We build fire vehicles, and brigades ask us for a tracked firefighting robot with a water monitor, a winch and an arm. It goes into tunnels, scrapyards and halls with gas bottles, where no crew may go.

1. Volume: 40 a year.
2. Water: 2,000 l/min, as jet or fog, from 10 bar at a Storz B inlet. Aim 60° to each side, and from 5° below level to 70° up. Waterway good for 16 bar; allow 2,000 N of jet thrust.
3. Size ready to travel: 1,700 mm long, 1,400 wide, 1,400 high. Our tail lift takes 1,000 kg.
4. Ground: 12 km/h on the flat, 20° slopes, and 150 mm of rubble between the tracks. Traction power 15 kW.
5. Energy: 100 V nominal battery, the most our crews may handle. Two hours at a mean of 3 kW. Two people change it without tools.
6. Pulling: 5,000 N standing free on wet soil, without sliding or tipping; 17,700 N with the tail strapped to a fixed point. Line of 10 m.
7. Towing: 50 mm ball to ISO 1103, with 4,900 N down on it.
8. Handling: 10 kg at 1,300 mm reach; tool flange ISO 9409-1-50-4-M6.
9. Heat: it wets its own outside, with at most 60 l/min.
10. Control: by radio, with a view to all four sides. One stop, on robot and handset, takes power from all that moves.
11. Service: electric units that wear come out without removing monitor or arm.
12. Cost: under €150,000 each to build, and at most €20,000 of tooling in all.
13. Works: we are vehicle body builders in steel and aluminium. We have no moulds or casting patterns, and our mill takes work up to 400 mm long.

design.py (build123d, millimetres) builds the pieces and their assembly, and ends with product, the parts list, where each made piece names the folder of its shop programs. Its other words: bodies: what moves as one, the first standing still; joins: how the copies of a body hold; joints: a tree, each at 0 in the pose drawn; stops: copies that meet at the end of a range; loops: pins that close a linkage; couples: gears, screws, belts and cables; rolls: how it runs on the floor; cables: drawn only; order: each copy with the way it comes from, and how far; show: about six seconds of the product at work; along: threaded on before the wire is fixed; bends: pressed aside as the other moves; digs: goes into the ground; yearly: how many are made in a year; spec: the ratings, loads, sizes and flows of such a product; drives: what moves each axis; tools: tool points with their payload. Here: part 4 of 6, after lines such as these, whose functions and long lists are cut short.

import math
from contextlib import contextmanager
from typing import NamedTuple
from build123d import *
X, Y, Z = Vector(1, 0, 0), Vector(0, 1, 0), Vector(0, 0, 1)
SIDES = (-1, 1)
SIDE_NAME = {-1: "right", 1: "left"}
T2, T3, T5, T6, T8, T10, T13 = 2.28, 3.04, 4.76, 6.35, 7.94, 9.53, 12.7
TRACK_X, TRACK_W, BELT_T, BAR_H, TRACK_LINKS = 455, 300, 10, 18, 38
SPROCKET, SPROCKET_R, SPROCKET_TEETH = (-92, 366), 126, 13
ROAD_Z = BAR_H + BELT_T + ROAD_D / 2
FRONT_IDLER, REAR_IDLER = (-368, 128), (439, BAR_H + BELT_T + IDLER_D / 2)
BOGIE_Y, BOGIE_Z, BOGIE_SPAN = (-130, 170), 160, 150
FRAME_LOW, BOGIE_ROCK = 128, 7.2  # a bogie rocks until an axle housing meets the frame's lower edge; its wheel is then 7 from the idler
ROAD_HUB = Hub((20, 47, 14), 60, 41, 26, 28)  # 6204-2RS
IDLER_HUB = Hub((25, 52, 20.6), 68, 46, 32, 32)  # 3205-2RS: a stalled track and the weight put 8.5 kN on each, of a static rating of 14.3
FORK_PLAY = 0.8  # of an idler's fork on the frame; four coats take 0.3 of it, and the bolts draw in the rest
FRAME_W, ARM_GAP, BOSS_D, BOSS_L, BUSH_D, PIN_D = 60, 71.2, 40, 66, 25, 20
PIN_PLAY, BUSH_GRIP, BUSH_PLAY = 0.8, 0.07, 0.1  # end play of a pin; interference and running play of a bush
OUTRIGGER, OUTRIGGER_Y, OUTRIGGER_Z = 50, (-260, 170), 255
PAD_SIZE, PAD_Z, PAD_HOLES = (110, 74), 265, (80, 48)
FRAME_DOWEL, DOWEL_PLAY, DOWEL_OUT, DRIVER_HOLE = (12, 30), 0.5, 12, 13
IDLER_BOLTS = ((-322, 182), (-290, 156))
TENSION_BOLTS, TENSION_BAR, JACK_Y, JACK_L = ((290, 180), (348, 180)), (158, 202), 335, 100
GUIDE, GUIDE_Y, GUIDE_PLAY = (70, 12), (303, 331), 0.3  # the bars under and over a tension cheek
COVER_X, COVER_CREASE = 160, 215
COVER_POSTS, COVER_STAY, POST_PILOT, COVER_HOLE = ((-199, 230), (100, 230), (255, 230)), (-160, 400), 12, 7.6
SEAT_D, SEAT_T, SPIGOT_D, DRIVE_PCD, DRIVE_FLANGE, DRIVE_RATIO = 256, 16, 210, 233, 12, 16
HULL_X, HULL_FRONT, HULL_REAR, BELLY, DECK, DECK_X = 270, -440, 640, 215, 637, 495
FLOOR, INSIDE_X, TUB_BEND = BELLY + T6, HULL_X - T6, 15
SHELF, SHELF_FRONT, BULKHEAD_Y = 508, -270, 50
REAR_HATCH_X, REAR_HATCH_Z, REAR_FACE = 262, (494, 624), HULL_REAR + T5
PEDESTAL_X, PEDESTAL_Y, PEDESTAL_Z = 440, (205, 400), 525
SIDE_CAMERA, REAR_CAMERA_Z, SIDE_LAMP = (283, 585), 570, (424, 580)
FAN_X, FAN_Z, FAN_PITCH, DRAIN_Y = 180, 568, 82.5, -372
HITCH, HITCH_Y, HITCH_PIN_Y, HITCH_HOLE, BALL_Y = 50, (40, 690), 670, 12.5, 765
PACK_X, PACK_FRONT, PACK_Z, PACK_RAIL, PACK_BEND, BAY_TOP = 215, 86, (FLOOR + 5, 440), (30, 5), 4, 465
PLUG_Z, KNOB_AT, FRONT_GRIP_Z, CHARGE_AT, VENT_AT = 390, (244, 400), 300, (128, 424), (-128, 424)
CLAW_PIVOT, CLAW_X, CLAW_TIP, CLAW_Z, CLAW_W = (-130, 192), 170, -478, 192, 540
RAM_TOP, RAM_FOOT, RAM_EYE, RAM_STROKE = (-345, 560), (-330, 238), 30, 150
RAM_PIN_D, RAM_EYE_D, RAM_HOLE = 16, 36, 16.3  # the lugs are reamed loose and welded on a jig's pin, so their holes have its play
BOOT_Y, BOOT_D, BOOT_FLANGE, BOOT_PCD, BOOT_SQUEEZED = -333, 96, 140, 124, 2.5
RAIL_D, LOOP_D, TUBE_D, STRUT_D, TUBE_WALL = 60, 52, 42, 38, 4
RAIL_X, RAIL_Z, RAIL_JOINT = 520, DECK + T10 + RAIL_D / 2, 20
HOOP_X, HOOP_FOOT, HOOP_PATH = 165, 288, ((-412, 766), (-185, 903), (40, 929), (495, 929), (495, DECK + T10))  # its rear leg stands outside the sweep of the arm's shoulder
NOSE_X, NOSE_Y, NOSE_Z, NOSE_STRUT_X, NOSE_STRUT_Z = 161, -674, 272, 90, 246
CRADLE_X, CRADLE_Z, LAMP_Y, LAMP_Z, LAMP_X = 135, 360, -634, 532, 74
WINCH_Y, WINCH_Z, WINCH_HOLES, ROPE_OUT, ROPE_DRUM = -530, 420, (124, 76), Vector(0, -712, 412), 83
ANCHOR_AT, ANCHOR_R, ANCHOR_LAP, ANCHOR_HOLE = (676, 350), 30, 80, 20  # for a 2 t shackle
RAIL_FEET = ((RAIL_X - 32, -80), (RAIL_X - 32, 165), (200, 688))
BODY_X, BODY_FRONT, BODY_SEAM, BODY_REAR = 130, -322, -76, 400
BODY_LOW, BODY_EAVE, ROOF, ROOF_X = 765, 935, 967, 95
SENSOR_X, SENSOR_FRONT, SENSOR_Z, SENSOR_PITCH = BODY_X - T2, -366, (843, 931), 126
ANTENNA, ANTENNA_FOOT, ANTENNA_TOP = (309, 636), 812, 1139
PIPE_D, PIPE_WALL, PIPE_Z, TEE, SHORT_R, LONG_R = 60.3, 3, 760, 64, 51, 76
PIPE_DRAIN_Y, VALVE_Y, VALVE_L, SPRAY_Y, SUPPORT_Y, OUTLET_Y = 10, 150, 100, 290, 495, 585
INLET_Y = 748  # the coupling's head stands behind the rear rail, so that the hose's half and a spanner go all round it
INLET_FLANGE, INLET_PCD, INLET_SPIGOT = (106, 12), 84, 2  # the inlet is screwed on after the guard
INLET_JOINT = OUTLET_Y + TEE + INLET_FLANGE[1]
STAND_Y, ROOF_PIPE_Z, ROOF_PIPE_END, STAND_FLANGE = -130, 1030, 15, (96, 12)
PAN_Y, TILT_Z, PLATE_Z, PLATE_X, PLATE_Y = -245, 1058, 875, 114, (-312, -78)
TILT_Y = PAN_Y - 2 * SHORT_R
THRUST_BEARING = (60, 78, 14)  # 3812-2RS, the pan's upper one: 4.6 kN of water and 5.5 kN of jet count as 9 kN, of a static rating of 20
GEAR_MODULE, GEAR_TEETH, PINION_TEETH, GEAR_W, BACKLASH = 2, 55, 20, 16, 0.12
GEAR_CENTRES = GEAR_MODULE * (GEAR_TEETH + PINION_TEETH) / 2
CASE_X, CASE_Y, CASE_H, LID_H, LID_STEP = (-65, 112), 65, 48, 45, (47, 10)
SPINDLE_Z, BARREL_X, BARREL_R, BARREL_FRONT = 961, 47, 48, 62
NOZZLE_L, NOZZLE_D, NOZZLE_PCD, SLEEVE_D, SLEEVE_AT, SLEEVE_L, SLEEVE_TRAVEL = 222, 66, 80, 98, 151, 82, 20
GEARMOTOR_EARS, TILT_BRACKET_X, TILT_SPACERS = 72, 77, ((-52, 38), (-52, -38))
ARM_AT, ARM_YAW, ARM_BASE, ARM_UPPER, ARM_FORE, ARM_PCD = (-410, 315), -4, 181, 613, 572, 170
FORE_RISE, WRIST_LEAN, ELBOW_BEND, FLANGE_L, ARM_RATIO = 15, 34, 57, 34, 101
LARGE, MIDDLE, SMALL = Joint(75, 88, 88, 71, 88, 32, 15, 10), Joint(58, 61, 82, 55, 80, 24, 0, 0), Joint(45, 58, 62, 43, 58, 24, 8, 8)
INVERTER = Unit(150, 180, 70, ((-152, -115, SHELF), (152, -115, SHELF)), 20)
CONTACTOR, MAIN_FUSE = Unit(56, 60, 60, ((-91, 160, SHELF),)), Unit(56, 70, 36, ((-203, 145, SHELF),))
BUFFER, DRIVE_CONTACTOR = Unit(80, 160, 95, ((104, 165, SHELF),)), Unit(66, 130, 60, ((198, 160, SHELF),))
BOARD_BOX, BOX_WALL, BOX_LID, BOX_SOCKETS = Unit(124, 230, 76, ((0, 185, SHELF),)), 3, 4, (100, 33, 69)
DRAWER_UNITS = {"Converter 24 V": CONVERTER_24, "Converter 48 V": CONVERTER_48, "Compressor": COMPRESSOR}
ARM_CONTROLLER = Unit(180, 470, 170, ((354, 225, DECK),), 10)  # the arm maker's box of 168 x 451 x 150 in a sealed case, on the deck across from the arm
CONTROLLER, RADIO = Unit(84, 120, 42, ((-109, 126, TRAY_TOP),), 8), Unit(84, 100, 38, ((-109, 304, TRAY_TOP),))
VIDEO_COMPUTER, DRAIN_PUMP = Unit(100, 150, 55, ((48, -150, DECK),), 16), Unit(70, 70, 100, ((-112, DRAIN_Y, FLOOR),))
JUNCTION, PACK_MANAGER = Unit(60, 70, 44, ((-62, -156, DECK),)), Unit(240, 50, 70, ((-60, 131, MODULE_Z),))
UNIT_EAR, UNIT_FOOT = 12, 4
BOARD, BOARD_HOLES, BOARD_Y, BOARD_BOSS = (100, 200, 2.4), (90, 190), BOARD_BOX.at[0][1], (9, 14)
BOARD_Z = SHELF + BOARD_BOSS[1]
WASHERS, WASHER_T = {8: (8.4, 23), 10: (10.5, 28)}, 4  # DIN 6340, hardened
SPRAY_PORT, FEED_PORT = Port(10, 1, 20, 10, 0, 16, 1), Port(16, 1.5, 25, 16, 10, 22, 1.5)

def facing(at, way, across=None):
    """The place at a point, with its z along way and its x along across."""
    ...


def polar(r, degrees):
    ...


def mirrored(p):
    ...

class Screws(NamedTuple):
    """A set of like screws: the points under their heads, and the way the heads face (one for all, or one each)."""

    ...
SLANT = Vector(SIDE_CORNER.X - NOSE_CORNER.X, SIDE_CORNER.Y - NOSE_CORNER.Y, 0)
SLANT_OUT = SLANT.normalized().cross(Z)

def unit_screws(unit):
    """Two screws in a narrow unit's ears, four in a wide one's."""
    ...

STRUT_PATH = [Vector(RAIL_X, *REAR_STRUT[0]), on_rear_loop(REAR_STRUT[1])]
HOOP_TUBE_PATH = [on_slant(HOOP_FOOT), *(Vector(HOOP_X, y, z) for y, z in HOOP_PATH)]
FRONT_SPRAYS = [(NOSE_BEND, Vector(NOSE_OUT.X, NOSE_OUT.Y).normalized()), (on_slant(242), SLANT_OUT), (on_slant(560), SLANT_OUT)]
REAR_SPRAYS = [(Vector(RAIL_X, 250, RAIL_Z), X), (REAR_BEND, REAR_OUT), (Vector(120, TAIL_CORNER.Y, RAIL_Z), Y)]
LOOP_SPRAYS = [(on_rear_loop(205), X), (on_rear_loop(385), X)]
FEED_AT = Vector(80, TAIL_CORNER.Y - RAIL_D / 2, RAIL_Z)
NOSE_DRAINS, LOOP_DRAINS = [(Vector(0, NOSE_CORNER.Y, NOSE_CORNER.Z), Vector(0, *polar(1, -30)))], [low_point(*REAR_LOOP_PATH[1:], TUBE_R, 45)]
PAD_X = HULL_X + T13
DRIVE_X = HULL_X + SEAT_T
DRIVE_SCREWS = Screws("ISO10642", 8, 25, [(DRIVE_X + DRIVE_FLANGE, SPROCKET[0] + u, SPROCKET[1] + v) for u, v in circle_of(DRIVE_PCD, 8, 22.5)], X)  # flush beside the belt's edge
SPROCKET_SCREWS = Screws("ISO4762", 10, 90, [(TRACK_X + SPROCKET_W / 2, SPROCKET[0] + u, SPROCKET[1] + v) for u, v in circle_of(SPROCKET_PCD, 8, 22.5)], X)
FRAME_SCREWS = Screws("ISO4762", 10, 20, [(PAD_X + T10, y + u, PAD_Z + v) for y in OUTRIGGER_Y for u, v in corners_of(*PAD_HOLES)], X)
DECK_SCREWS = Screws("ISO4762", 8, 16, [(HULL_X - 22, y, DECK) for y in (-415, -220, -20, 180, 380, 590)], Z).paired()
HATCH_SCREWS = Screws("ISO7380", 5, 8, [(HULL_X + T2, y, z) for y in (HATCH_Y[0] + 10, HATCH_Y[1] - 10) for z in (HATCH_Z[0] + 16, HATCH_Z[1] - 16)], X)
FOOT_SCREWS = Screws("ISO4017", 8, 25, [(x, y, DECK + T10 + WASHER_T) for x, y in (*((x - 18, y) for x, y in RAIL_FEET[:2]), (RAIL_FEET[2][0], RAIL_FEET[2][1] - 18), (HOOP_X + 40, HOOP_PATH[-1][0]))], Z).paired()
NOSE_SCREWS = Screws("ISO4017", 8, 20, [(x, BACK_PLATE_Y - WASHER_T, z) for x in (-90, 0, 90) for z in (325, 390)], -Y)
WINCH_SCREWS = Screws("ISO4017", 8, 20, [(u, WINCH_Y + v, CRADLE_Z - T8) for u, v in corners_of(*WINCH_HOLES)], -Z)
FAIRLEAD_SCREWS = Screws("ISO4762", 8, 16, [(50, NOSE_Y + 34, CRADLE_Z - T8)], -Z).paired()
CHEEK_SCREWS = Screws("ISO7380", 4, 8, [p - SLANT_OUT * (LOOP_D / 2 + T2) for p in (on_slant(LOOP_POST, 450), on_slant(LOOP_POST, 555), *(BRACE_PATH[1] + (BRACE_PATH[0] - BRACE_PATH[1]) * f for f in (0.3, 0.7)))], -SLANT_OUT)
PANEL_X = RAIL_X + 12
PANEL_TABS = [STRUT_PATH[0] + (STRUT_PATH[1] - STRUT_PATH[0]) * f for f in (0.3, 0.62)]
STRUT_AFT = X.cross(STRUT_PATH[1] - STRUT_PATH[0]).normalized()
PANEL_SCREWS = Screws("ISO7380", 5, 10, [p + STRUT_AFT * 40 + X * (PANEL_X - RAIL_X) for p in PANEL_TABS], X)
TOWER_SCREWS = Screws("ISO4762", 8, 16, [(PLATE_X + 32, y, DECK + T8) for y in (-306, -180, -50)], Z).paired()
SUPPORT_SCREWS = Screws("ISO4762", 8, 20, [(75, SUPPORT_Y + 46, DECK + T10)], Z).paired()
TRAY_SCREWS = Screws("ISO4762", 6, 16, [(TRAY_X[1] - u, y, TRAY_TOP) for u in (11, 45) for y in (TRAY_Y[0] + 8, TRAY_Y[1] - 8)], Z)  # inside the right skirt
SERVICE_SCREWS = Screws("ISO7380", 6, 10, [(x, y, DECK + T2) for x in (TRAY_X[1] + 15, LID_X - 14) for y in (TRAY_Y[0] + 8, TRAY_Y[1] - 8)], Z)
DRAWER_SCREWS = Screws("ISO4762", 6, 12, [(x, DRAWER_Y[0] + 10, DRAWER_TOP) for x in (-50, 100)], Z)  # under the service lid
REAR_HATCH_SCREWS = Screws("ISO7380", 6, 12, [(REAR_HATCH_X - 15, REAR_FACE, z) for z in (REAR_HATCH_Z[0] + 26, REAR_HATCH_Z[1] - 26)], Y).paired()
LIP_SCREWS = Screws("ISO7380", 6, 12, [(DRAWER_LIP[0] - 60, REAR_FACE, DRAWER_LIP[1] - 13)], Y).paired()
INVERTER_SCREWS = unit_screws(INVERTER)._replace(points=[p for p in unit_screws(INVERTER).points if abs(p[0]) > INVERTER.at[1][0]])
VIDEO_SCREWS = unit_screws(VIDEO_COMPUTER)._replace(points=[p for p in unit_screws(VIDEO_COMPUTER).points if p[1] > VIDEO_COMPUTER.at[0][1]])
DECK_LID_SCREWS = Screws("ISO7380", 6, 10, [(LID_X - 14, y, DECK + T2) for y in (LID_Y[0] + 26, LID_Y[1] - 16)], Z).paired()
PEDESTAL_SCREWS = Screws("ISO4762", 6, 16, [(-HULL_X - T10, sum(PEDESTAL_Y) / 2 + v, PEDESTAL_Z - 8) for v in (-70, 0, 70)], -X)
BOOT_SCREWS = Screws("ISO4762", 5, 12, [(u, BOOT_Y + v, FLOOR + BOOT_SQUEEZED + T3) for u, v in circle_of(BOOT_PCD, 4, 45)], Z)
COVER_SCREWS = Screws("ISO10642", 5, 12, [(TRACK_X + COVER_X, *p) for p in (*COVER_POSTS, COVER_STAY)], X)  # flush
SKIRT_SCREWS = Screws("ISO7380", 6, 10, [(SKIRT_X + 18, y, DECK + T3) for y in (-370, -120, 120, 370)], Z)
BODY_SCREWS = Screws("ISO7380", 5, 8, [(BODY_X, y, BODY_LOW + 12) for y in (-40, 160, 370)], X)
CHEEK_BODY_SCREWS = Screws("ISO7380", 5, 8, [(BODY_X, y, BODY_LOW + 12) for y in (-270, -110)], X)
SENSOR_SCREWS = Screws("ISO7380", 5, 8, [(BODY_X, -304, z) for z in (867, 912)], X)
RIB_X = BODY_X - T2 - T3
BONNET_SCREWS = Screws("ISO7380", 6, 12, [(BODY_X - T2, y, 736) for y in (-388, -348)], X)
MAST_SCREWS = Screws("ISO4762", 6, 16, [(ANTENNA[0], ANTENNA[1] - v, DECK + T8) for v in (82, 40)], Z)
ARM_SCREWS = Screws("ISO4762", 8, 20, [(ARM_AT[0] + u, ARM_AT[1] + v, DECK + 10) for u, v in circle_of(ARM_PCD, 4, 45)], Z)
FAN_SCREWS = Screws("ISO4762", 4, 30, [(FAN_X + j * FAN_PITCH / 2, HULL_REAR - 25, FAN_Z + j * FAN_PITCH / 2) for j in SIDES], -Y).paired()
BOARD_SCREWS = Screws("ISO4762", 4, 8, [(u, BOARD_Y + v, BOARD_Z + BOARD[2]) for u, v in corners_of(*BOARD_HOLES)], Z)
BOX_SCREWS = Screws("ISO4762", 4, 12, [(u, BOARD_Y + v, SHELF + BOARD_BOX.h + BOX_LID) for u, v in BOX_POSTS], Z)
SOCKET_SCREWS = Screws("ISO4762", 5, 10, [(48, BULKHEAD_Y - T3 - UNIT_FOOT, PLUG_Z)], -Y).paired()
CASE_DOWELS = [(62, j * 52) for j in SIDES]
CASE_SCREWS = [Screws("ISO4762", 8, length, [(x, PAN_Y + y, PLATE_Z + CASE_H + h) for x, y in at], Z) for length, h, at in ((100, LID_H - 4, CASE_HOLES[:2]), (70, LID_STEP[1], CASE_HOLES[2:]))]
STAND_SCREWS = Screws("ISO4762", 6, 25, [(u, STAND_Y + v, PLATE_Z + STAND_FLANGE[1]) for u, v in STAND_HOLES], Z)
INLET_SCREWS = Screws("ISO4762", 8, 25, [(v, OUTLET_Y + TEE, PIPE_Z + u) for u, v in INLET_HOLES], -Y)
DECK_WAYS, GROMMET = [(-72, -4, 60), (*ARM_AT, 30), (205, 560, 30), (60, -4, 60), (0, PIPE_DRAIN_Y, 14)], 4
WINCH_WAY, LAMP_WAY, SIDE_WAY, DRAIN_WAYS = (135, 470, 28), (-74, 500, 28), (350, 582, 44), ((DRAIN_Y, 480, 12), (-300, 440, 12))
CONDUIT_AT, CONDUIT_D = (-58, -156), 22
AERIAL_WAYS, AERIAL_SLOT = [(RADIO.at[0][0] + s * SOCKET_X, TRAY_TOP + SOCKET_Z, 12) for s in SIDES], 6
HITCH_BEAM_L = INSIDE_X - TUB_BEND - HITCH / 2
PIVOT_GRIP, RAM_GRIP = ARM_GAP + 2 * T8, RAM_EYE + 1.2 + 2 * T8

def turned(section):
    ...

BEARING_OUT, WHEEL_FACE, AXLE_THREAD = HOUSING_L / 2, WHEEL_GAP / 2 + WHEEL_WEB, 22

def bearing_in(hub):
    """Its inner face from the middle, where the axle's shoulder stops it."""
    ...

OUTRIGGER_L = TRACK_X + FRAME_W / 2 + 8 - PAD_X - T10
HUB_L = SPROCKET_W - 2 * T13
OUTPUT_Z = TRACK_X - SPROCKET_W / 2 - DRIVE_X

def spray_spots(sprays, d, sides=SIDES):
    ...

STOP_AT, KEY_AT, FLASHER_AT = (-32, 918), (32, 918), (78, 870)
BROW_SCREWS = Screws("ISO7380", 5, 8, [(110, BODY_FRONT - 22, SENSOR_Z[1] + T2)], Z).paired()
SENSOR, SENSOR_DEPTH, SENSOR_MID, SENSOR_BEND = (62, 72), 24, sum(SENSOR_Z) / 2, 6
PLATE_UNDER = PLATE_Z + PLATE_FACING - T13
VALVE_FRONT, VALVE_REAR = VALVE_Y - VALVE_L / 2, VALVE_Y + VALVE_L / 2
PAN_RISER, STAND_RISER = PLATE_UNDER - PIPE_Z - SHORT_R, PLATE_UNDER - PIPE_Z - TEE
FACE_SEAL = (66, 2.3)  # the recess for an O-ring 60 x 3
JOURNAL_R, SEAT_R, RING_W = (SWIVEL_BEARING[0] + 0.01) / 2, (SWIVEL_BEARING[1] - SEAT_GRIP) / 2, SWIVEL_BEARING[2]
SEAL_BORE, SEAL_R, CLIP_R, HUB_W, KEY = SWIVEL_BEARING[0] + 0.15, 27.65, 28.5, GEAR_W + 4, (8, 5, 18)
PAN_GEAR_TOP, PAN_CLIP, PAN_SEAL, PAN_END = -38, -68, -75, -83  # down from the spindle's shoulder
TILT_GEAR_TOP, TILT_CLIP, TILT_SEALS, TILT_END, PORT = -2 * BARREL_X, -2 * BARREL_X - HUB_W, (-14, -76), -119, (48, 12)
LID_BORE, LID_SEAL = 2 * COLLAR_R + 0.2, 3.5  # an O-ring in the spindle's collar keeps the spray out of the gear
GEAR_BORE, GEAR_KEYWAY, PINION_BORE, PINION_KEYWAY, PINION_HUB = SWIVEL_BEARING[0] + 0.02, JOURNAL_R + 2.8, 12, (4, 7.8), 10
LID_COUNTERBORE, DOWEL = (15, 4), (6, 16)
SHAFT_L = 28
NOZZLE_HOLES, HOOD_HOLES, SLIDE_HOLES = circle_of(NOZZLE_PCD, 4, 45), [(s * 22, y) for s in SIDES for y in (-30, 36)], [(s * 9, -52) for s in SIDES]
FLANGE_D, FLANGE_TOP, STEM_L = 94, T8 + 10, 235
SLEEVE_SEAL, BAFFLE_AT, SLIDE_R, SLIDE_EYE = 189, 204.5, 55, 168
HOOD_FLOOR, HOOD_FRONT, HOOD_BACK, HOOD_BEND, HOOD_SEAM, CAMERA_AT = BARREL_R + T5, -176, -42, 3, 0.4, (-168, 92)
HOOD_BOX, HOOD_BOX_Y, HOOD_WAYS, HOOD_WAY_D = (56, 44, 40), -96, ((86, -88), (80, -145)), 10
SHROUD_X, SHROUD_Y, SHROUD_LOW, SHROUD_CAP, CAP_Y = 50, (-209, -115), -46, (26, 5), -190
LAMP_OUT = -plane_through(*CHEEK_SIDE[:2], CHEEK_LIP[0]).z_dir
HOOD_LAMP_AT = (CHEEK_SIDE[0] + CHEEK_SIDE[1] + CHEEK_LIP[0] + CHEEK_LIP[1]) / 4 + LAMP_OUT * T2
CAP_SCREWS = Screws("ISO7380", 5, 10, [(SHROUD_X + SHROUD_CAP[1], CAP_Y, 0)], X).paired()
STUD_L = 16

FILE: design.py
def make_dowel(d, length):
    r, lead_in = d / 2, d / 10
    return turned([(0, 0), (r - lead_in, 0), (r, lead_in), (r, length - lead_in), (r - lead_in, length), (0, length)])


# ---------------------------------------------------------------- where each copy goes, in the order of assembly

places, bodies, joins, joints, stops, couples, benches = {}, {"hull": []}, [], [], [], [], [[]]
HERE = Pos()


def copy(piece, at=HERE, body="hull"):
    places.setdefault(piece, []).append(at)
    bodies.setdefault(body, []).append(name := f"{piece}-{len(places[piece])}")
    return name


def step(names, way=Z, travel=500, **words):
    """way: the side that they come from, or a list of moves from their place outward."""
    route = {"path": way} if isinstance(way, list) else {"from": way, "travel": travel}
    benches[-1].append({"put": names, **route, **words})


def put(piece, at=HERE, way=Z, travel=500, body="hull", weld=(), **held):
    """Fits one copy; weld, press and the like name the copies that it is joined to."""
    step([name := copy(piece, at, body)], way, travel)
    for kind, others in {"weld": weld, **held}.items():
        joins.extend([name, other, kind] for other in ([others] if isinstance(others, str) else others))
    return name


@contextmanager
def aside(group, way=Z, travel=900, **words):
    """Built on the bench, then fitted as one."""
    benches.append([])
    yield
    steps = benches.pop()
    benches[-1].append({"group": group, "steps": steps})
    step(["@" + group], way, travel, **words)


def fasten(screws, body="hull", then=()):
    """then: the rest of their way out, where they lie in a closed room."""
    batches = {}
    for p, way in screws.spots():
        batches.setdefault(tuple(way), []).append(copy(screw_name(*screws[:3]), facing(p, way), body))
    for way, names in batches.items():
        step(names, [Vector(way) * (screws.length + 2), *then])


def washered(screws, then=()):
    """Screws in slots or wide holes, each on a thick washer."""
    for p, way in screws.spots():
        put(f"Washer M{screws.d}", facing(p - way * WASHER_T, way), [way * (screws.length + 2), *then])
    fasten(screws, then=then)


def screw_name(standard, d, length):
    kind = {"ISO4762": "Cap screw", "ISO7380": "Button screw", "ISO10642": "Countersunk screw", "ISO4017": "Bolt", "DIN6921": "Flange bolt", "DIN6336": "Star knob", "ISO4026": "Set screw"}[standard]
    return f"{kind} M{d}x{length}"


def hinge(name, on, at, axis, **words):
    joints.append({"name": name, "type": "hinge", "on": on, "moves": name, "at": Vector(at), "axis": axis, **words})


def bearing(piece, at, way, inner_body, outer_body, shaft=None, housing=None):
    """Presses a bearing's two rings home together."""
    rings = copy(f"{piece} inner", at, inner_body), copy(f"{piece} outer", at, outer_body)
    step(list(rings), way, 200)
    joins.extend([ring, other, "press"] for ring, other in zip(rings, (shaft, housing)) if other)
    return rings


def studded(piece, at, way, wall, body="hull", across=X, also=(), then=()):
    """A lamp, camera or antenna through its wall, with a nut behind."""
    place = facing(at, way, across)
    step([copy(name, place, body) for name in (piece, *also)], [way * (STUD_L + 2), *then])
    return put("Thin nut M12", facing(Vector(at) - way * wall, -way), -way, STUD_L, body)


def pinned(size, at, way, grip, body, then=()):
    pin = put(f"{size} pin", facing(at, way), [way * (grip + 12), *then], body=body)
    put(f"Circlip {PIN_D if size == 'Pivot' else RAM_PIN_D}", facing(Vector(at) - way * (grip + PIN_PLAY) / 2, way), -way, 12, body, snap=pin)


def bushes(boss, at, body):
    for s in SIDES:
        put("Pivot bush", facing(Vector(at) + X * s * BOSS_L / 2, X * s), X * s, 40, body, press=boss)


def clinch(screws, sheet, depth, nut="Clinch nut"):
    """Presses a nut for each screw into the sheet whose far face lies that deep under the heads."""
    for p, way in screws.spots():
        put(f"{nut} M{screws.d}", facing(p - way * depth, -way), -way, 6, press=sheet)


def weld_socket(kind, port, at, way, tube):
    """Gives the place of the fitting that goes into it."""
    put(f"{kind} socket", facing(at + way * port.proud, way), way, 20, weld=tube)
    return at + way * (port.proud + port.seal)


def screw_in(piece, port, at, way, across=None):
    put(f"Sealing washer {port.d}", facing(at - way * port.seal, way), way, 20)
    put(piece, facing(at, way, across), way, port.length + 10)


def grommet(bore, at, way, body="hull"):
    put(f"Grommet {bore}", facing(at, way), way, 14, body)


def fit_units(piece, unit):
    step([copy(piece, Pos(at)) for at in unit.at], Z, 500)
    fasten(unit_screws(unit))


def lay_hull():
    tub = put("Tub")
    for s in SIDES:
        put("Battery rail", Pos(s * (PACK_X + PACK_RAIL[1] + 1), (HULL_REAR + PACK_FRONT) / 2, FLOOR) * Rot(0, 0, 90 * s), weld=tub)
    ribs = [put("Hull rib", Pos(0, y, 0) * Rot(0, 0, 90 - 90 * s), weld=tub) for s in SIDES for y in OUTRIGGER_Y]
    with aside("bulkhead"):
        clinch(SOCKET_SCREWS, bulkhead := put("Bulkhead"), UNIT_FOOT + T3)
    joins.append([bulkhead, tub, "weld"])
    front = put("Front wall", weld=tub)
    for s in SIDES:
        put("Ram lug", Pos(s * (RAM_GRIP - T8) / 2, *RAM_TOP), Y, 80, weld=front)
    rear = put("Rear wall", weld=tub)
    shelf = put("Shelf", weld=[tub, bulkhead, rear, *ribs])
    for s, (x, y, z) in zip(SIDES, INVERTER.at):
        for j in SIDES:
            put("Toe hook", facing((x - s * INVERTER.w / 2, y + j * (INVERTER.l + UNIT_EAR) / 2, z), Z, X * s), Z, 30, weld=shelf)
    put("Deck frame", weld=[tub, front, rear])
    pads = []
    for s in SIDES:
        put("Drive seat", facing((s * HULL_X, *SPROCKET), X * s, Y), X * s, 60, weld=tub)
        put("Anchor eye", Pos(s * (HULL_X + T13 / 2), *ANCHOR_AT), X * s, 60, weld=tub)
        for y in OUTRIGGER_Y:
            pads.append((put("Frame pad", Pos(s * (HULL_X + T13 / 2), y, PAD_Z), X * s, 60, weld=tub), s, y))
        for j in SIDES:
            put("Claw lug", Pos(s * CLAW_X + j * (ARM_GAP + T8) / 2, *CLAW_PIVOT), -Z, 60, weld=tub)
    receiver = put("Hitch receiver", HERE, -Z, 60, weld=tub)
    for s in SIDES:
        put("Hitch beam", Pos(s * (HITCH + HITCH_BEAM_L) / 2, HULL_REAR - HITCH / 2 - 6, BELLY - HITCH / 2), -Z, 60, weld=[tub, receiver])
    for frame_pad, s, y in pads:
        put("Frame dowel", facing((s * (PAD_X + DOWEL_OUT - FRAME_DOWEL[1]), y, PAD_Z), X * s), X * s, 30, press=frame_pad)


def lay_claw():
    push = (Vector(0, *RAM_FOOT) - Vector(0, *RAM_TOP)).normalized()
    at, lifted = facing((0, *RAM_TOP), -push, X), {"Cylinder boot-1": -push * 36, "Boot ring-1": -push * 36}
    with aside("claw cylinder", [Y * 43 + Z * 4, X * 95, -Y * 55, Z * 500]):
        put("Cylinder boot", Pos(0, BOOT_Y, FLOOR))
        put("Boot ring", Pos(0, BOOT_Y, FLOOR + BOOT_SQUEEZED))
        step([copy("Claw cylinder", at, "claw cylinder"), copy("Claw cylinder rod", at, "claw rod")], -push, 120)
    pinned("Ram", (0, *RAM_TOP), -X, RAM_GRIP, "hull")
    with aside("claw", -Z, 150):
        blade = put("Claw blade", body="claw")
        for s in SIDES:
            put("Claw eye", Pos(s * (RAM_GRIP - T8) / 2, *RAM_FOOT), Z, 80, "claw", weld=blade)
        bosses = [put("Claw boss", facing((s * CLAW_X, *CLAW_PIVOT), X), Y, 60, "claw", weld=blade) for s in SIDES]
        for s, boss in zip(SIDES, bosses):
            bushes(boss, (s * CLAW_X, *CLAW_PIVOT), "claw")
    for s in SIDES:
        pinned("Pivot", (s * CLAW_X, *CLAW_PIVOT), X * s, PIVOT_GRIP, "hull")
    pinned("Ram", (0, *RAM_FOOT), -X, RAM_GRIP, "claw", [-X * 45, Z * 500])
    for pin_step in benches[-1][-2:]:
        pin_step["aside"] = lifted
    for p, _ in BOOT_SCREWS.spots():
        fasten(BOOT_SCREWS._replace(points=[p]), then=[X * 2 * p.X, Z * 500])
    hinge("claw", "hull", (0, *CLAW_PIVOT), X, range=[0, 43.1])
    hinge("claw cylinder", "hull", (0, *RAM_TOP), X, range=[-2, 3])
    joints.append({"name": "claw rod", "type": "slide", "on": "claw cylinder", "moves": "claw rod", "at": Vector(0, *RAM_FOOT), "axis": push, "range": [0, RAM_STROKE]})


def lay_drive(s):
    side, out = SIDE_NAME[s], X * s
    at, sprocket, rotor = facing((s * DRIVE_X, *SPROCKET), out, Z), f"{side} sprocket", f"{side} motor"
    fixed = [copy(piece, at) for piece in ("Reducer case", "Motor case", "Motor stator", "Motor bearing", "Motor brake", "Motor resolver")]
    output, shaft = copy("Reducer output", at, sprocket), copy("Motor rotor", at, rotor)
    step([*fixed, *(copy("Reducer bearing", at * Pos(0, 0, z)) for z in (68, 92)), output, shaft], out, 400)
    fasten(DRIVE_SCREWS.flipped(s))
    at *= Pos(0, 0, OUTPUT_Z)
    plate = put("Sprocket plate", at, out, 60, sprocket)
    put("Sprocket hub", at * Pos(0, 0, T13), out, 60, sprocket)
    put("Sprocket plate", at * Pos(0, 0, T13 + HUB_L), out, 60, sprocket)
    fasten(SPROCKET_SCREWS.flipped(s), sprocket)
    hinge(sprocket, "hull", (s * TRACK_X, *SPROCKET), X)
    hinge(rotor, "hull", (s * 170, *SPROCKET), X)
    couples.append({"follows": rotor, "drive": sprocket, "ratio": DRIVE_RATIO, "between": [shaft, output], "unit": True})
    return plate


def fit_wheel(name, at, wheel, way):
    fitted = put(wheel, facing(at + way * BEARING_OUT, way), way, 60, name)
    fasten(Screws("DIN6921", 12, 20, [at + way * WHEEL_FACE], way), name)
    return fitted


def lay_axle(name, on, housing, at, wheel):
    """A live axle in two bearings."""
    hub, rings, shaft = (IDLER_HUB, "Idler bearing", "Idler axle") if wheel == "Idler wheel" else (ROAD_HUB, "Wheel bearing", "Axle")
    ends = [facing(at + X * s * bearing_in(hub), X * s) for s in SIDES]
    first, _ = bearing(rings, ends[0], -X, name, on, housing=housing)
    axle = put(shaft, facing(at, X), X, 160, name, press=first)
    bearing(rings, ends[1], X, name, on, axle, housing)
    hinge(name, on, at, X)


def lay_track(s):
    side, out, wheels = SIDE_NAME[s], X * s, {}
    at = lambda y=0, z=0, x=0: Vector(s * (TRACK_X + x), y, z)
    sprocket, fork = lay_drive(s), (FRAME_W + FORK_PLAY) / 2
    with aside(f"{side} track frame", out, 500):
        plates = [put("Frame plate", Pos(at(x=j * (FRAME_W - T10) / 2)), out * j, 60) for j in SIDES]
        for y in OUTRIGGER_Y:
            tube = put("Outrigger", Pos(s * (PAD_X + T10 + OUTRIGGER_L / 2), y, OUTRIGGER_Z), -out, 250, weld=plates)
            put("Outrigger flange", Pos(s * (PAD_X + T10 / 2), y, PAD_Z), -out, 40, weld=tube)
        bosses = [put("Pivot boss", facing(at(y, BOGIE_Z), X), out, 100, weld=plates) for y in BOGIE_Y]
        put("Jack block", Pos(at()), Y, 60, weld=plates)
        for plate, j in zip(plates, SIDES):
            for y, z, k in zip(GUIDE_Y, TENSION_BAR, SIDES):
                put("Guide bar", Pos(at(y, z + k * (GUIDE_PLAY + GUIDE[1] / 2), j * (FRAME_W + T8) / 2)), out * j, 20, weld=plate)
        put("Cover stay", Pos(at(COVER_STAY[0])) * Rot(0, 0, 90 - 90 * s), out, 40, weld=plates[1])
        for p in COVER_POSTS:
            put("Cover post", facing(at(*p, FRAME_W / 2), out), out, 40, weld=plates[1])
        for y, boss in zip(BOGIE_Y, bosses):
            bushes(boss, at(y, BOGIE_Z), "hull")
        jack = REAR_IDLER[0] - IDLER_HUB.outside / 2 - JACK_L
        with aside(f"{side} jack screw", [-Y * 76, -Z * 100]):
            fasten(Screws("ISO4017", 12, JACK_L, [at(jack, REAR_IDLER[1])], -Y))
            put("Nut M12", facing(at(JACK_Y, REAR_IDLER[1]), -Y), Y, JACK_L)
        with aside(f"{side} tensioner", Y, 200):
            rear = put("Idler housing", facing(at(*REAR_IDLER), X))
            for j in SIDES:
                put("Tension cheek", Pos(at(x=j * (fork + T8 / 2))), out * j, 40, weld=rear)
        with aside(f"{side} idler carrier", -Y, 200):
            front = put("Idler housing", facing(at(*FRONT_IDLER), X))
            for j in SIDES:
                put("Idler cheek", Pos(at(x=j * (fork + T8 / 2))), out * j, 40, weld=front)
        bolts = lambda length, points, x: Screws("ISO4017", 10, length, [at(*p, j * x) for j in SIDES for p in points], [out * j for j in SIDES for _ in points])
        washered(bolts(25, TENSION_BOLTS, fork + T8 + WASHER_T))
        fasten(bolts(20, IDLER_BOLTS, fork + T8))
        axles = [(f"{side} front idler", "hull", front, at(*FRONT_IDLER), "Idler wheel"), (f"{side} rear idler", "hull", rear, at(*REAR_IDLER), "Idler wheel")]
        for k, (y, end) in enumerate(zip(BOGIE_Y, ("front", "rear"))):
            bogie = f"{side} {end} bogie"
            with aside(bogie, -Z, 150):
                arms = [put("Bogie arm", Pos(at(y, BOGIE_Z, j * (ARM_GAP + T8) / 2)), out * j, 60, bogie) for j in SIDES]
                for n, j in enumerate(SIDES):
                    centre = at(y + j * BOGIE_SPAN / 2, ROAD_Z)
                    axles.append((f"{side} road wheels {2 * k + n + 1}", bogie, put("Axle housing", facing(centre, X), out, 120, bogie, weld=arms), centre, "Road wheel"))
            pinned("Pivot", at(y, BOGIE_Z), out, PIVOT_GRIP, bogie)
            hinge(bogie, "hull", at(y, BOGIE_Z), X, range=[-BOGIE_ROCK, BOGIE_ROCK], holds_by="load")
            stops.extend({"joint": bogie, "at": j * BOGIE_ROCK, "between": [housing, plates[0]]} for j, (_, _, housing, *_) in zip(SIDES, axles[-2:]))
        for name, on, housing, centre, wheel in axles:
            lay_axle(name, on, housing, centre, wheel)
            wheels[name, -s] = fit_wheel(name, centre, wheel, -out)
    for p, way in FRAME_SCREWS.flipped(s).spots():
        fasten(FRAME_SCREWS._replace(points=[p], way=way), then=[way * 10, Z * math.copysign(60, p.Z - PAD_Z)])
    track = put("Track", Pos(at()), out, 400)
    for name, _, _, centre, wheel in axles:
        wheels[name, s] = fit_wheel(name, centre, wheel, out)
    with aside(f"{side} cover", out, 60):
        put("Cover inset", Pos(at(x=COVER_X - T3 - T2 / 2)), -out, 40, weld=put(f"Track cover {side}", Pos(at())))
    fasten(COVER_SCREWS.flipped(s))
    couples.extend({"follows": name, "drive": f"{side} sprocket", "between": [wheels[name, -1], sprocket], "belt": track} for name, *_ in axles)


def lay_electrics():
    for x, z, d in (WINCH_WAY, LAMP_WAY):
        grommet(d, (x, HULL_FRONT, z), -Y)
    put("Battery socket", facing((0, BULKHEAD_Y - T3, PLUG_Z), -Y, X), [-Y * 352, Z * 500])
    fasten(SOCKET_SCREWS, then=[-Y * 338, Z * 500])
    for piece, unit in (("Contactor", CONTACTOR), ("Fuse box", MAIN_FUSE), ("Buffer battery", BUFFER), ("Drive contactor", DRIVE_CONTACTOR), ("Board box", BOARD_BOX)):
        fit_units(piece, unit)
    put("Control board", Pos(0, BOARD_Y, BOARD_Z))
    fasten(BOARD_SCREWS)
    put("Board lid", Pos(0, BOARD_Y, SHELF + BOARD_BOX.h))
    fasten(BOX_SCREWS)


def lay_deck():
    fit_units("Drain pump", DRAIN_PUMP)
    for y, z, d in DRAIN_WAYS:
        grommet(d, (-HULL_X, y, z), -X)
    with aside("deck"):
        deck = put("Deck")
        pedestals = [put(f"Pedestal {SIDE_NAME[s]}", HERE, -Z, 60, weld=deck) for s in SIDES]
        put("Pedestal bar", HERE, -Z, 60, weld=pedestals[0])
        for s in SIDES:
            put("Toe hook", facing(Vector(VIDEO_COMPUTER.at[0]) + Vector(s * (VIDEO_COMPUTER.w / 2 - T8), -VIDEO_COMPUTER.l / 2 - UNIT_EAR), Z, Y), Z, 30, weld=deck)
        for s in SIDES:
            studded("Camera", (s * PEDESTAL_X, *SIDE_CAMERA), X * s, T5, across=Y)
            studded("Side lamp", (s * (SIDE_LAMP[0] - 16), PEDESTAL_Y[0], SIDE_LAMP[1]), -Y, T5)
    fasten(PEDESTAL_SCREWS)
    fasten(DECK_SCREWS)
    for s in SIDES:
        grommet(SIDE_WAY[2], (s * HULL_X, *SIDE_WAY[:2]), X * s)
    for x, y, d in DECK_WAYS:
        grommet(d, (x, y, DECK), Z)


def lay_service():
    """What goes in by hatches and lids, as it does in service."""
    for s, at in zip(SIDES, INVERTER.at):
        put("Inverter", Pos(at), [X * s * 10, Z * 16, X * s * 600])
    fasten(INVERTER_SCREWS, then=[Z * 200])
    for s in SIDES:
        put("Hatch", Pos(s * (HULL_X + T2 / 2), 0, 0), X * s, 20)
    fasten(HATCH_SCREWS.paired())
    with aside("drawer", Y, 400):
        put("Drawer")
        for piece, unit in DRAWER_UNITS.items():
            fit_units(piece, unit)
    fasten(DRAWER_SCREWS, then=[Z * 200])
    with aside("rear hatch", Y, 100):
        put("Rear hatch")
        step([copy("Fan", facing((s * FAN_X, HULL_REAR, FAN_Z), -Y, X)) for s in SIDES], -Y, 40)
        fasten(FAN_SCREWS)
        studded("Camera", (0, REAR_FACE, REAR_CAMERA_Z), Y, T5)
        for s in SIDES:
            studded("Work lamp", (s * LAMP_X, REAR_FACE, REAR_CAMERA_Z), Y, T5)
    fasten(REAR_HATCH_SCREWS)
    fasten(LIP_SCREWS)
    fit_units("Junction box", JUNCTION)
    put("Video computer", Pos(VIDEO_COMPUTER.at[0]), [Y * 10, Z * 16, -Y * 400])
    fasten(VIDEO_SCREWS)
    with aside("tray"):
        put("Tray")
        for piece, unit in (("Vehicle controller", CONTROLLER), ("Radio", RADIO)):
            fit_units(piece, unit)
    fasten(TRAY_SCREWS)
    for lid, screws in (("Service lid", SERVICE_SCREWS), ("Deck lid", DECK_LID_SCREWS)):
        put(lid)
        fasten(screws)


def along_pipe(y):
    return facing((0, y, PIPE_Z), Y, Z)


def lay_waterway():
    with aside("waterway"):
        plate = put("Monitor plate")
        risers = [put(piece, Pos(0, y, PLATE_UNDER - length), -Z, 60, weld=plate) for piece, y, length in (("Pan riser", PAN_Y, PAN_RISER), ("Stand riser", STAND_Y, STAND_RISER))]
        elbow = put("Short elbow", facing((0, PAN_Y, PIPE_Z + SHORT_R), -Z, Y), -Z, 60, weld=risers[0])
        tee = put("Tee", Pos(0, STAND_Y, PIPE_Z), -Z, 80, weld=[risers[1], elbow])
        for s in SIDES:
            put(f"Tower leg {SIDE_NAME[s]}", HERE, X * s, 60, weld=plate)
        pipe = put("Front pipe", along_pipe(STAND_Y + TEE) * Rot(0, 0, 180), Y, 60, weld=tee)
        drain = weld_socket("Valve", FEED_PORT, Vector(0, PIPE_DRAIN_Y, PIPE_Z - PIPE_D / 2), -Z, pipe)
        step([valve := copy("Main valve", along_pipe(VALVE_Y)), copy("Main valve ball", facing((0, VALVE_Y, PIPE_Z), Z, Y), "main valve")], Y, 60)
        joins.append([valve, pipe, "weld"])
        pipe = put("Rear pipe", along_pipe(VALVE_REAR), Y, 60, weld=valve)
        put("Pipe support", HERE, -Z, 60, weld=pipe)
        feed = weld_socket("Valve", FEED_PORT, Vector(0, SPRAY_Y, PIPE_Z + PIPE_D / 2), Z, pipe)
        tee = put("Tee", facing((0, OUTLET_Y, PIPE_Z), -X, Z), Y, 60, weld=pipe)
        put("Tee flange", along_pipe(INLET_JOINT), Y, 60, weld=tee)
        middle = (-TEE - VALVE_L / 2, OUTLET_Y, PIPE_Z)
        step([valve := copy("Outlet valve", facing(middle, -X, Z)), copy("Outlet valve lever", facing(middle, Z, Y), "outlet valve")], -X, 60)
        end = facing((-TEE - VALVE_L, OUTLET_Y, PIPE_Z), -X, Z)
        step([outlet := copy("Outlet coupling", end), copy("Outlet cap", end)], -X, 60)
        joins.extend([[valve, tee, "weld"], [outlet, valve, "weld"]])
        screw_in("Spray valve", FEED_PORT, feed, Z, Y)
        screw_in("Monitor drain", FEED_PORT, drain, -Z, Y)
    fasten(TOWER_SCREWS)
    fasten(SUPPORT_SCREWS)
    hinge("main valve", "hull", (0, VALVE_Y, PIPE_Z), Z, range=[0, 90])
    hinge("outlet valve", "hull", middle, Z, range=[0, 90], holds_by=["Outlet valve-1", "Outlet valve lever-1"])
    for s in SIDES:
        with aside(f"{SIDE_NAME[s]} skirt"):
            skirt = put(f"Skirt {SIDE_NAME[s]}")
            for screws in (BODY_SCREWS, CHEEK_BODY_SCREWS):
                clinch(screws.flipped(s), skirt, T2 + T3)
    fasten(SKIRT_SCREWS.paired())


def lay_guard():
    with aside("guard"):
        front = put("Front rail")
        rear = put("Rear rail", HERE, Y, 60, weld=front)
        nose = put("Nose frame", HERE, -Z, 60, weld=front)
        feed, nozzles = weld_socket("Feed", FEED_PORT, FEED_AT, -Y, rear), []
        drains = [(weld_socket("Spray", SPRAY_PORT, p, way, front), way) for p, way in spray_spots(NOSE_DRAINS, RAIL_D, [1])]
        for s in SIDES:
            side, flip = SIDE_NAME[s], (lambda p: p) if s > 0 else mirrored
            post = put(f"Loop post {side}", HERE, -Z, 60, weld=front)
            put(f"Loop brace {side}", HERE, flip(SLANT.normalized() - Z), 60, weld=[front, post])
            strut = put("Rear strut", Pos(s * RAIL_X, 0, 0), (STRUT_PATH[1] - STRUT_PATH[0]).normalized(), 60, weld=rear)
            loop = put(f"Rear loop {side}", HERE, -Z, 60, weld=[rear, strut])
            for sprays, d, tube in ((FRONT_SPRAYS, RAIL_D, front), (REAR_SPRAYS, RAIL_D, rear), (LOOP_SPRAYS, TUBE_D, loop)):
                nozzles += [(weld_socket("Spray", SPRAY_PORT, p, way, tube), way) for p, way in spray_spots(sprays, d, [s])]
            drains += [(weld_socket("Spray", SPRAY_PORT, p, way, loop), way) for p, way in spray_spots(LOOP_DRAINS, TUBE_D, [s])]
            for p in PANEL_TABS:
                put("Panel tab", facing(flip(p + X * (PANEL_X - RAIL_X - T3 - T6 / 2)), X, STRUT_AFT), Y, 30, weld=strut)
            hoop = put(f"Hoop {side}", HERE, flip(HOOP_TUBE_PATH[1] - HOOP_TUBE_PATH[0]).normalized(), 60, weld=front)
            put("Hoop foot", Pos(s * HOOP_X, HOOP_PATH[-1][0], DECK) * Rot(0, 0, 90 - 90 * s), -Z, 30, weld=hoop)
            for (x, y), turn_by, rail in zip(RAIL_FEET, (90 - 90 * s, 90 - 90 * s, 90), (front, rear, rear)):
                put("Rail foot", Pos(s * x, y, DECK) * Rot(0, 0, turn_by), -Z, 30, weld=rail)
        plate = put("Nose plate", HERE, Y, 60, weld=[nose, front])
        with aside("lamp bracket", Y, 60):
            put("Lamp bezel", HERE, -Y, 40, weld=(bracket := put("Lamp bracket")))
        joins.append([bracket, plate, "weld"])
        cradle = put("Winch cradle", HERE, Y, 60, weld=plate)
        struts = [put("Nose strut", Pos(s * NOSE_STRUT_X, 0, 0), Y, 60, weld=nose) for s in SIDES]
        put("Back plate", HERE, Y, 60, weld=[cradle, *struts])
        for p, way in nozzles:
            screw_in("Spray nozzle", SPRAY_PORT, p, way, Z)
        for p, way in drains:
            screw_in("Drain valve", SPRAY_PORT, p, way, X)
        screw_in("Hose nipple", FEED_PORT, feed, -Y, X)
        for s in SIDES:
            put(f"Cheek panel {SIDE_NAME[s]}", HERE, [Vector(-s * SLANT_OUT.X, -SLANT_OUT.Y, 0) * 10, -Z * 400])
            put(f"Rear panel {SIDE_NAME[s]}", HERE, [X * s * 2 - Z * 2, X * s * 80])
        fasten(CHEEK_SCREWS.paired())
        fasten(PANEL_SCREWS.paired())
        studded("Camera", (0, LAMP_Y, LAMP_Z), -Y, T3)
        for s in SIDES:
            studded("Work lamp", (s * LAMP_X, LAMP_Y, LAMP_Z), -Y, T3)
    for p, _ in NOSE_SCREWS.spots():
        washered(NOSE_SCREWS._replace(points=[p]), then=[-Y * 60 - X * p.X, Z * math.copysign(500, p.Z - CRADLE_Z)])
    washered(FOOT_SCREWS)
    step([copy("Fairlead"), copy("Fairlead rollers")], [Y * 150, Z * 500])
    fasten(FAIRLEAD_SCREWS)
    at = Pos(0, WINCH_Y, WINCH_Z)
    step([copy("Winch", at), copy("Winch drum", at * Rot(0, 90, 0), "winch drum")], Z)
    fasten(WINCH_SCREWS)
    put("Hook", Pos(ROPE_OUT), -Y, 100, "hook")
    hinge("winch drum", "hull", (0, WINCH_Y, WINCH_Z), X)
    joints.append({"name": "hook", "type": "cord", "on": "hull", "moves": "hook", "at": ROPE_OUT, "axis": -Z, "range": [0, 280]})
    couples.append({"follows": "hook", "drive": "winch drum", "ratio": math.pi * ROPE_DRUM / 360, "drum": "Winch drum-1"})


def lay_inlet():
    put("Face seal", along_pipe(INLET_JOINT - INLET_SPIGOT - FACE_SEAL[1] / 2), Y, 20)
    with aside("inlet", [Y * 6, Z * 400]):
        flange = put("Inlet flange", along_pipe(INLET_JOINT))
        pipe = put("Inlet pipe", along_pipe(INLET_JOINT + INLET_FLANGE[1]), Y, 60, weld=flange)
        put("Storz B coupling", along_pipe(INLET_Y), Y, 60, weld=pipe)
    for p, _ in INLET_SCREWS.spots():
        fasten(INLET_SCREWS._replace(points=[p]), then=[Z * math.copysign(20, p.Z - PIPE_Z), X * 120, Z * 400])


def lay_housing():
    with aside("upper housing"):
        put("Housing end", HERE, Y, 60, weld=put("Upper housing"))
        for s in SIDES:
            studded("Flasher", (s * FLASHER_AT[0], BODY_REAR + T2, FLASHER_AT[1]), Y, T2)
        for x, z, d in AERIAL_WAYS:
            put(f"Slit grommet {d}", facing((x, BODY_REAR + T2, z), Y, -Z), Y, 14)
        for piece, (x, z) in (("Stop button", STOP_AT), ("Key switch", KEY_AT)):
            put(piece, facing((x, BODY_REAR + T2, z), Y), Y, 60)
            put("Ring nut", facing((x, BODY_REAR, z), -Y), -Y, 60)
    fasten(BODY_SCREWS.paired())


def lay_body():
    put("Face seal", Pos(0, STAND_Y, PLATE_Z + FACE_SEAL[1] / 2))
    with aside("roof pipe"):
        flange = put("Stand flange", Pos(0, STAND_Y, PLATE_Z))
        pipe = put("Standpipe", Pos(0, STAND_Y, PLATE_Z + STAND_FLANGE[1]), weld=flange)
        elbow = put("Dark elbow", facing((0, STAND_Y, ROOF_PIPE_Z - SHORT_R), Z, Y), weld=pipe)
        pipe = put("Roof pipe", facing((0, STAND_Y + SHORT_R, ROOF_PIPE_Z), Y), Y, 60, weld=elbow)
        end = facing((0, ROOF_PIPE_END, ROOF_PIPE_Z), Y, X)
        step([coupling := copy("Roof coupling", end), copy("Roof cap", end)], Y, 60)
        joins.append([coupling, pipe, "weld"])
    fasten(STAND_SCREWS)
    for s in SIDES:
        put(f"Roof cheek {SIDE_NAME[s]}")
    fasten(CHEEK_BODY_SCREWS.paired())
    grommet(CONDUIT_D + 1, (*CONDUIT_AT, ROOF), Z)
    with aside("bonnet", [Z * 5, -Y * 60 + Z * 60, Z * 500]):
        bonnet = put("Bonnet")
        ribs = [put("Bonnet rib", Pos(s * (RIB_X - T5 / 2), 0, 0), -Z, 60, weld=bonnet) for s in SIDES]
        put("Cowl", weld=ribs)
        for s, rib in zip(SIDES, ribs):
            clinch(BONNET_SCREWS.flipped(s), rib, T3 + T5)
    fasten(BONNET_SCREWS.paired())
    with aside("sensor module", -Y, 200):
        housing = put("Sensor housing")
        plate = put("Sensor plate", HERE, Y, 60)
        for z, way in ((SENSOR_Z[0], -Z), (SENSOR_Z[1] - T3, Z)):
            put("Sensor lid", Pos(0, 0, z), way, 20, weld=[housing, plate])
        for s in SIDES:
            studded("Sensor", (s * SENSOR_PITCH / 2, SENSOR_FRONT + SENSOR_DEPTH, SENSOR_MID), -Y, T3)
        put("Brow")
        fasten(BROW_SCREWS)
    fasten(SENSOR_SCREWS.paired())
    for s in SIDES:
        put("Antenna mast", Pos(s * ANTENNA[0], ANTENNA[1], DECK))
        fasten(MAST_SCREWS.flipped(s))
        studded("Antenna base", (s * ANTENNA[0], ANTENNA[1], ANTENNA_FOOT), Z, T8, also=("Antenna rod", "Antenna cap"))


def fit_gear(shaft, at, top, clip, body):
    """Key, gear and, further on, circlip on a swivel whose shoulder is at the origin of at."""
    plane = Plane(at)
    key = put("Key", at * Pos(JOURNAL_R - KEY[1] / 2, 0, top - HUB_W / 2), plane.x_dir, 20, body, press=shaft)
    gear = put("Swivel gear", at * Pos(0, 0, top - HUB_W), -plane.z_dir, 80, body)
    return gear, lambda: put("Circlip 60", at * Pos(0, 0, clip), -plane.z_dir, 30, body, snap=shaft)

def fit_gearmotor(name, at, on, gear, ratio):
    """A gearmotor with its pinion; at lies on its foot, with z out of the wall that carries it."""
    way, shaft = Plane(at).z_dir, at * Rot(0, 0, 180 / PINION_TEETH)
    with aside(name, [way * (SHAFT_L + 4), X * math.copysign(200, at.position.X)]):
        step([copy("Gearmotor", at, on), copy("Gearmotor shaft", shaft, name)])
        pinion = put("Pinion", shaft * Pos(0, 0, -SHAFT_L), -way, 40, name)
        screw = Plane(shaft).from_local_coords((-PINION_BORE / 2 - 8, 0, GEAR_W + PINION_HUB / 2 - SHAFT_L))
        fasten(Screws("ISO4026", 5, 8, [screw], -Plane(shaft).x_dir), name)
    fasten(Screws("ISO4762", 5, 12, [Plane(at).from_local_coords((0, s * GEARMOTOR_EARS / 2, UNIT_FOOT)) for s in SIDES], way), on)
    hinge(name, on, at.position, way)
    couples.append({"follows": name, "drive": name.split()[0], "ratio": ratio * GEAR_TEETH / PINION_TEETH, "between": [pinion, gear]})


def lay_monitor():
    pan, tilt = Pos(0, PAN_Y, SPINDLE_Z), facing((BARREL_X, TILT_Y, TILT_Z), X, -Y)
    put("Case seal", Pos(0, PAN_Y, PLATE_Z + FACE_SEAL[1] / 2))
    with aside("pan swivel"):
        spindle = put("Pan spindle", pan, body="pan")
        elbow = put("Long elbow", facing((0, PAN_Y, TILT_Z - LONG_R), Z, X), body="pan", weld=spindle)
        bend = put("Return bend", facing((LONG_R, PAN_Y, TILT_Z), X, -Y), X, 60, "pan", weld=elbow)
        trunnion = put("Tilt trunnion", tilt, -X, 60, "pan", weld=bend)
        put("Lid seal", pan * Pos(0, 0, LID_SEAL), -Z, 120, "pan")
        lid = put("Gear lid", Pos(0, PAN_Y, PLATE_Z + CASE_H), -Z, 150)
        bearing("Thrust bearing", pan * Pos(0, 0, -THRUST_BEARING[2]), -Z, "pan", "hull", spindle, lid)
        put("Gear spacer", pan * Pos(0, 0, PAN_GEAR_TOP), -Z, 100, "pan")
        pan_gear, clip = fit_gear(spindle, pan, PAN_GEAR_TOP, PAN_CLIP, "pan")
        _, lower = bearing("Swivel bearing", pan * Pos(0, 0, PAN_CLIP), -Z, "pan", "hull")
        clip()
        put("Swivel seal", pan * Pos(0, 0, PAN_SEAL - 2), -Z, 30, "pan")
        case = put("Gear case", Pos(0, PAN_Y, PLATE_Z), -Z, 80, press=lower)
        for x, y in CASE_DOWELS:
            put("Dowel", Pos(x, PAN_Y + y, PLATE_Z + CASE_H - DOWEL[1] / 2), Z, 20, press=case)
    for screws in CASE_SCREWS:
        fasten(screws)
    fit_gearmotor("pan pinion", Pos(GEAR_CENTRES, PAN_Y, PLATE_Z + CASE_H + LID_STEP[1]), "hull", pan_gear, -1)

    axis = Pos(0, TILT_Y, TILT_Z)
    on_barrel = lambda *p: Vector(0, TILT_Y, TILT_Z) + Vector(*p)
    _, inner = bearing("Swivel bearing", tilt * Pos(0, 0, -RING_W), -X, "pan", "tilt", trunnion)
    for z in TILT_SEALS:
        put("Swivel seal", tilt * Pos(0, 0, z - 2), -X, 130, "pan")
    barrel = put("Barrel block", axis, -X, 200, "tilt", press=inner)
    far, _ = bearing("Swivel bearing", tilt * Pos(0, 0, TILT_GEAR_TOP), -X, "pan", "tilt", housing=barrel)
    joins.append([far, trunnion, "glue"])  # medium retaining compound, so that the push fit doesn't fret
    tilt_gear, clip = fit_gear(trunnion, tilt, TILT_GEAR_TOP, TILT_CLIP, "pan")
    clip()
    for y, z in TILT_SPACERS:
        put("Tilt spacer", facing(on_barrel(-BARREL_X, y, z), -X), -X, 40, "tilt")
    put("Tilt bracket", axis, -X, 40, "tilt")
    fasten(Screws("ISO4762", 6, 40, [on_barrel(-TILT_BRACKET_X, y, z) for y, z in TILT_SPACERS], -X), "tilt")
    fit_gearmotor("tilt pinion", facing(on_barrel(-TILT_BRACKET_X, -GEAR_CENTRES, 0), -X, Y), "tilt", tilt_gear, 1)

    nozzle = facing(on_barrel(0, -BARREL_FRONT, 0), -Y, X)
    on_nozzle = Plane(nozzle).from_local_coords
    put("Face seal", nozzle * Pos(0, 0, -FACE_SEAL[1] / 2), -Y, 20, "tilt")
    with aside("nozzle", -Y, 60):
        put("Nozzle body", nozzle, body="tilt")
        with aside("stem", -Y, 260):
            put("Baffle", nozzle * Pos(0, 0, BAFFLE_AT), body="tilt")
            put("Stem", nozzle * Pos(0, 0, BAFFLE_AT + 15), Y, 40, "tilt")
            put("Stem guide", nozzle * Pos(0, 0, BAFFLE_AT), Y, STEM_L, "tilt")
            put("Nut M10", nozzle * Pos(0, 0, BAFFLE_AT - T5) * Rot(180, 0, 0), Y, STEM_L, "tilt")
            put("Nut M10", nozzle * Pos(0, 0, T8), Y, 40, "tilt")
        put("Face seal", nozzle * Pos(0, 0, T8 + FACE_SEAL[1] / 2), Y, 40, "tilt")
        put("Spider", nozzle, Y, 40, "tilt")
        put("Lock nut M10", nozzle * Rot(180, 0, 0), Y, 40, "tilt")
    fasten(Screws("ISO4762", 6, 30, [on_nozzle((u, v, FLANGE_TOP)) for u, v in NOZZLE_HOLES], -Y), "tilt")
    put("Sleeve seal", nozzle * Pos(0, 0, SLEEVE_SEAL), -Y, 60, "tilt")
    put("Pattern sleeve", nozzle * Pos(0, 0, SLEEVE_AT), -Y, 140, "sleeve")
    step([copy("Sleeve actuator", nozzle, "tilt"), copy("Sleeve actuator rod", nozzle, "sleeve")], -Z, 20)
    fasten(Screws("ISO4762", 5, 12, [on_barrel(x, y, -BARREL_R - 5) for x, y in SLIDE_HOLES], -Z), "tilt")
    fasten(Screws("ISO4762", 5, 20, [on_nozzle((0, -SLEEVE_D / 2 - 12, SLIDE_EYE))], -Z), "sleeve")
    with aside("hood", Z, 300):
        floor = put("Hood floor", axis, body="tilt")
        put("Nozzle shroud", axis, -Z, 60, "tilt", weld=floor)
        wall = put("Camera wall", axis, Z, 60, "tilt", weld=floor)
        crown = put("Hood", axis, Z, 120, "tilt", weld=[floor, wall])
        for s in SIDES:
            put(f"Hood cheek {SIDE_NAME[s]}", axis, X * s, 120, "tilt", weld=[floor, crown])
        for s in SIDES:
            for x, y in HOOD_WAYS:
                grommet(HOOD_WAY_D, on_barrel(s * x, y, BARREL_R), -Z, "tilt")
        for p, way in CAP_SCREWS.spots():
            put("Shroud cap", facing(on_barrel(p - way * SHROUD_CAP[1]), way), way, 10, "tilt")
        fasten(CAP_SCREWS._replace(points=[on_barrel(p) for p in CAP_SCREWS.points]), "tilt")
        studded("Monitor camera", on_barrel(0, *CAMERA_AT), -Y, T3, "tilt")
        studded("Hood junction box", on_barrel(0, HOOD_BOX_Y, HOOD_FLOOR), Z, T5, "tilt", then=[Y * 120])
        for at, way in ((HOOD_LAMP_AT, LAMP_OUT), (mirrored(HOOD_LAMP_AT), mirrored(LAMP_OUT))):
            studded("Monitor lamp", on_barrel(*at), way, T2, "tilt", Z.cross(way))
    fasten(Screws("ISO4762", 6, 16, [on_barrel(x, y, HOOD_FLOOR) for x, y in HOOD_HOLES], Z), "tilt")
    hinge("pan", "hull", (0, PAN_Y, SPINDLE_Z - 30), Z, range=[-75, 75])
    hinge("tilt", "pan", (0, TILT_Y, TILT_Z), -X, range=[-10, 80])
    joints.append({"name": "sleeve", "type": "slide", "on": "tilt", "moves": "sleeve", "at": on_nozzle((0, 0, SLEEVE_SEAL)), "axis": -Y, "range": [0, SLEEVE_TRAVEL]})


ARM = Pos(*ARM_AT, DECK + ARM_BASE) * Rot(0, 0, ARM_YAW)
FORE_WAY, WRIST_WAY = Vector(0, *polar(1, FORE_RISE)), Vector(0, *polar(1, 90 + WRIST_LEAN))
SHOULDER = X * (LARGE.stub + LARGE.neck)
ELBOW = SHOULDER - Y * ARM_UPPER
WRIST_1 = ELBOW - X * (MIDDLE.neck + ELBOW_BEND) + FORE_WAY * ARM_FORE
WRIST_2 = WRIST_1 + X * (SMALL.neck + SMALL.stub)
WRIST_3 = WRIST_2 + WRIST_WAY * (SMALL.neck + SMALL.stub)
# name, size, place, the link that carries its housing, the link on its output, the link before it, range, the controller's torque limit, speed
ARM_JOINTS = [
    ("arm base", "Large", ARM * facing((0, 0, 0), -Z, X), "arm base", "hull", "hull", [-360, 360], 330, 120),
    ("shoulder", "Large", ARM * facing(SHOULDER, -X, -Y), "shoulder", "arm base", "arm base", [-360, 360], 330, 120),
    ("elbow", "Middle", ARM * facing(ELBOW, -X, Y), "shoulder", "elbow", "shoulder", [-325, 0], 150, 180),
    ("wrist 1", "Small", ARM * facing(WRIST_1, X, -FORE_WAY), "elbow", "wrist 1", "elbow", [-360, 360], 55, 180),
    ("wrist 2", "Small", ARM * facing(WRIST_2, WRIST_WAY, -X), "wrist 1", "wrist 2", "wrist 1", [-360, 360], 55, 180),
    ("wrist 3", "Small", ARM * facing(WRIST_3, X, -WRIST_WAY), "wrist 2", "wrist 3", "wrist 2", [-360, 360], 55, 180),
]
JOINT_SIZES = {"Large": LARGE, "Middle": MIDDLE, "Small": SMALL}
TOOL_FLANGE = ARM_JOINTS[-1][2] * Pos(0, 0, SMALL.neck)
arm_drives = []


def lay_arm():
    fit_units("Arm controller", ARM_CONTROLLER)
    forearm = ARM_JOINTS[2][2] * Pos(0, 0, MIDDLE.neck) * Rot(0, 0, -FORE_RISE)
    parts = [
        copy("Arm foot", Pos(*ARM_AT, DECK)),
        copy("Upper arm", ARM * facing(SHOULDER - Y * LARGE.stub, -Y), "shoulder"),
        copy("Arm elbow", forearm, "elbow"),
        copy("Forearm", ARM * facing(WRIST_1 - FORE_WAY * ARM_FORE, FORE_WAY), "elbow"),
        copy("Tool flange", TOOL_FLANGE, "wrist 3"),
    ]
    for name, size, at, carrier, driven, before, span, torque, speed in ARM_JOINTS:
        fixed = {part: copy(f"{size} joint {part}", at, carrier) for part in ("cap", "seal", "reducer", "stator", "brake", "encoder", "board")}
        housing = copy("Base joint housing" if name == "arm base" else f"{size} joint housing", at, carrier)
        rotor, output = copy(f"{size} joint rotor", at, f"{name} rotor"), copy(f"{size} joint output", at, driven)
        parts += [*fixed.values(), housing, rotor, output]
        axis, face = Plane(at).z_dir, Plane(at).from_local_coords((0, 0, JOINT_SIZES[size].neck - 10))
        hinge(name, before, face, axis, range=span)
        hinge(f"{name} rotor", carrier, at.position, axis)
        couples.append({"follows": f"{name} rotor", "drive": name, "ratio": ARM_RATIO if carrier == name else -ARM_RATIO, "between": [rotor, output], "unit": True})
        arm_drives.append({"joint": name, "by": [fixed["stator"], rotor], "rated": torque, "peak": torque, "speed": speed, "brake": True})
    with aside("arm", [X * 18, Z * 500], turn={"at": [*ARM_AT, DECK], "axis": Z, "angle": -60}):
        step(parts)
    for p, _ in ARM_SCREWS.spots():
        fasten(ARM_SCREWS._replace(points=[p]), then=[Z * 50, Y * math.copysign(60, p.Y - ARM_AT[1])])
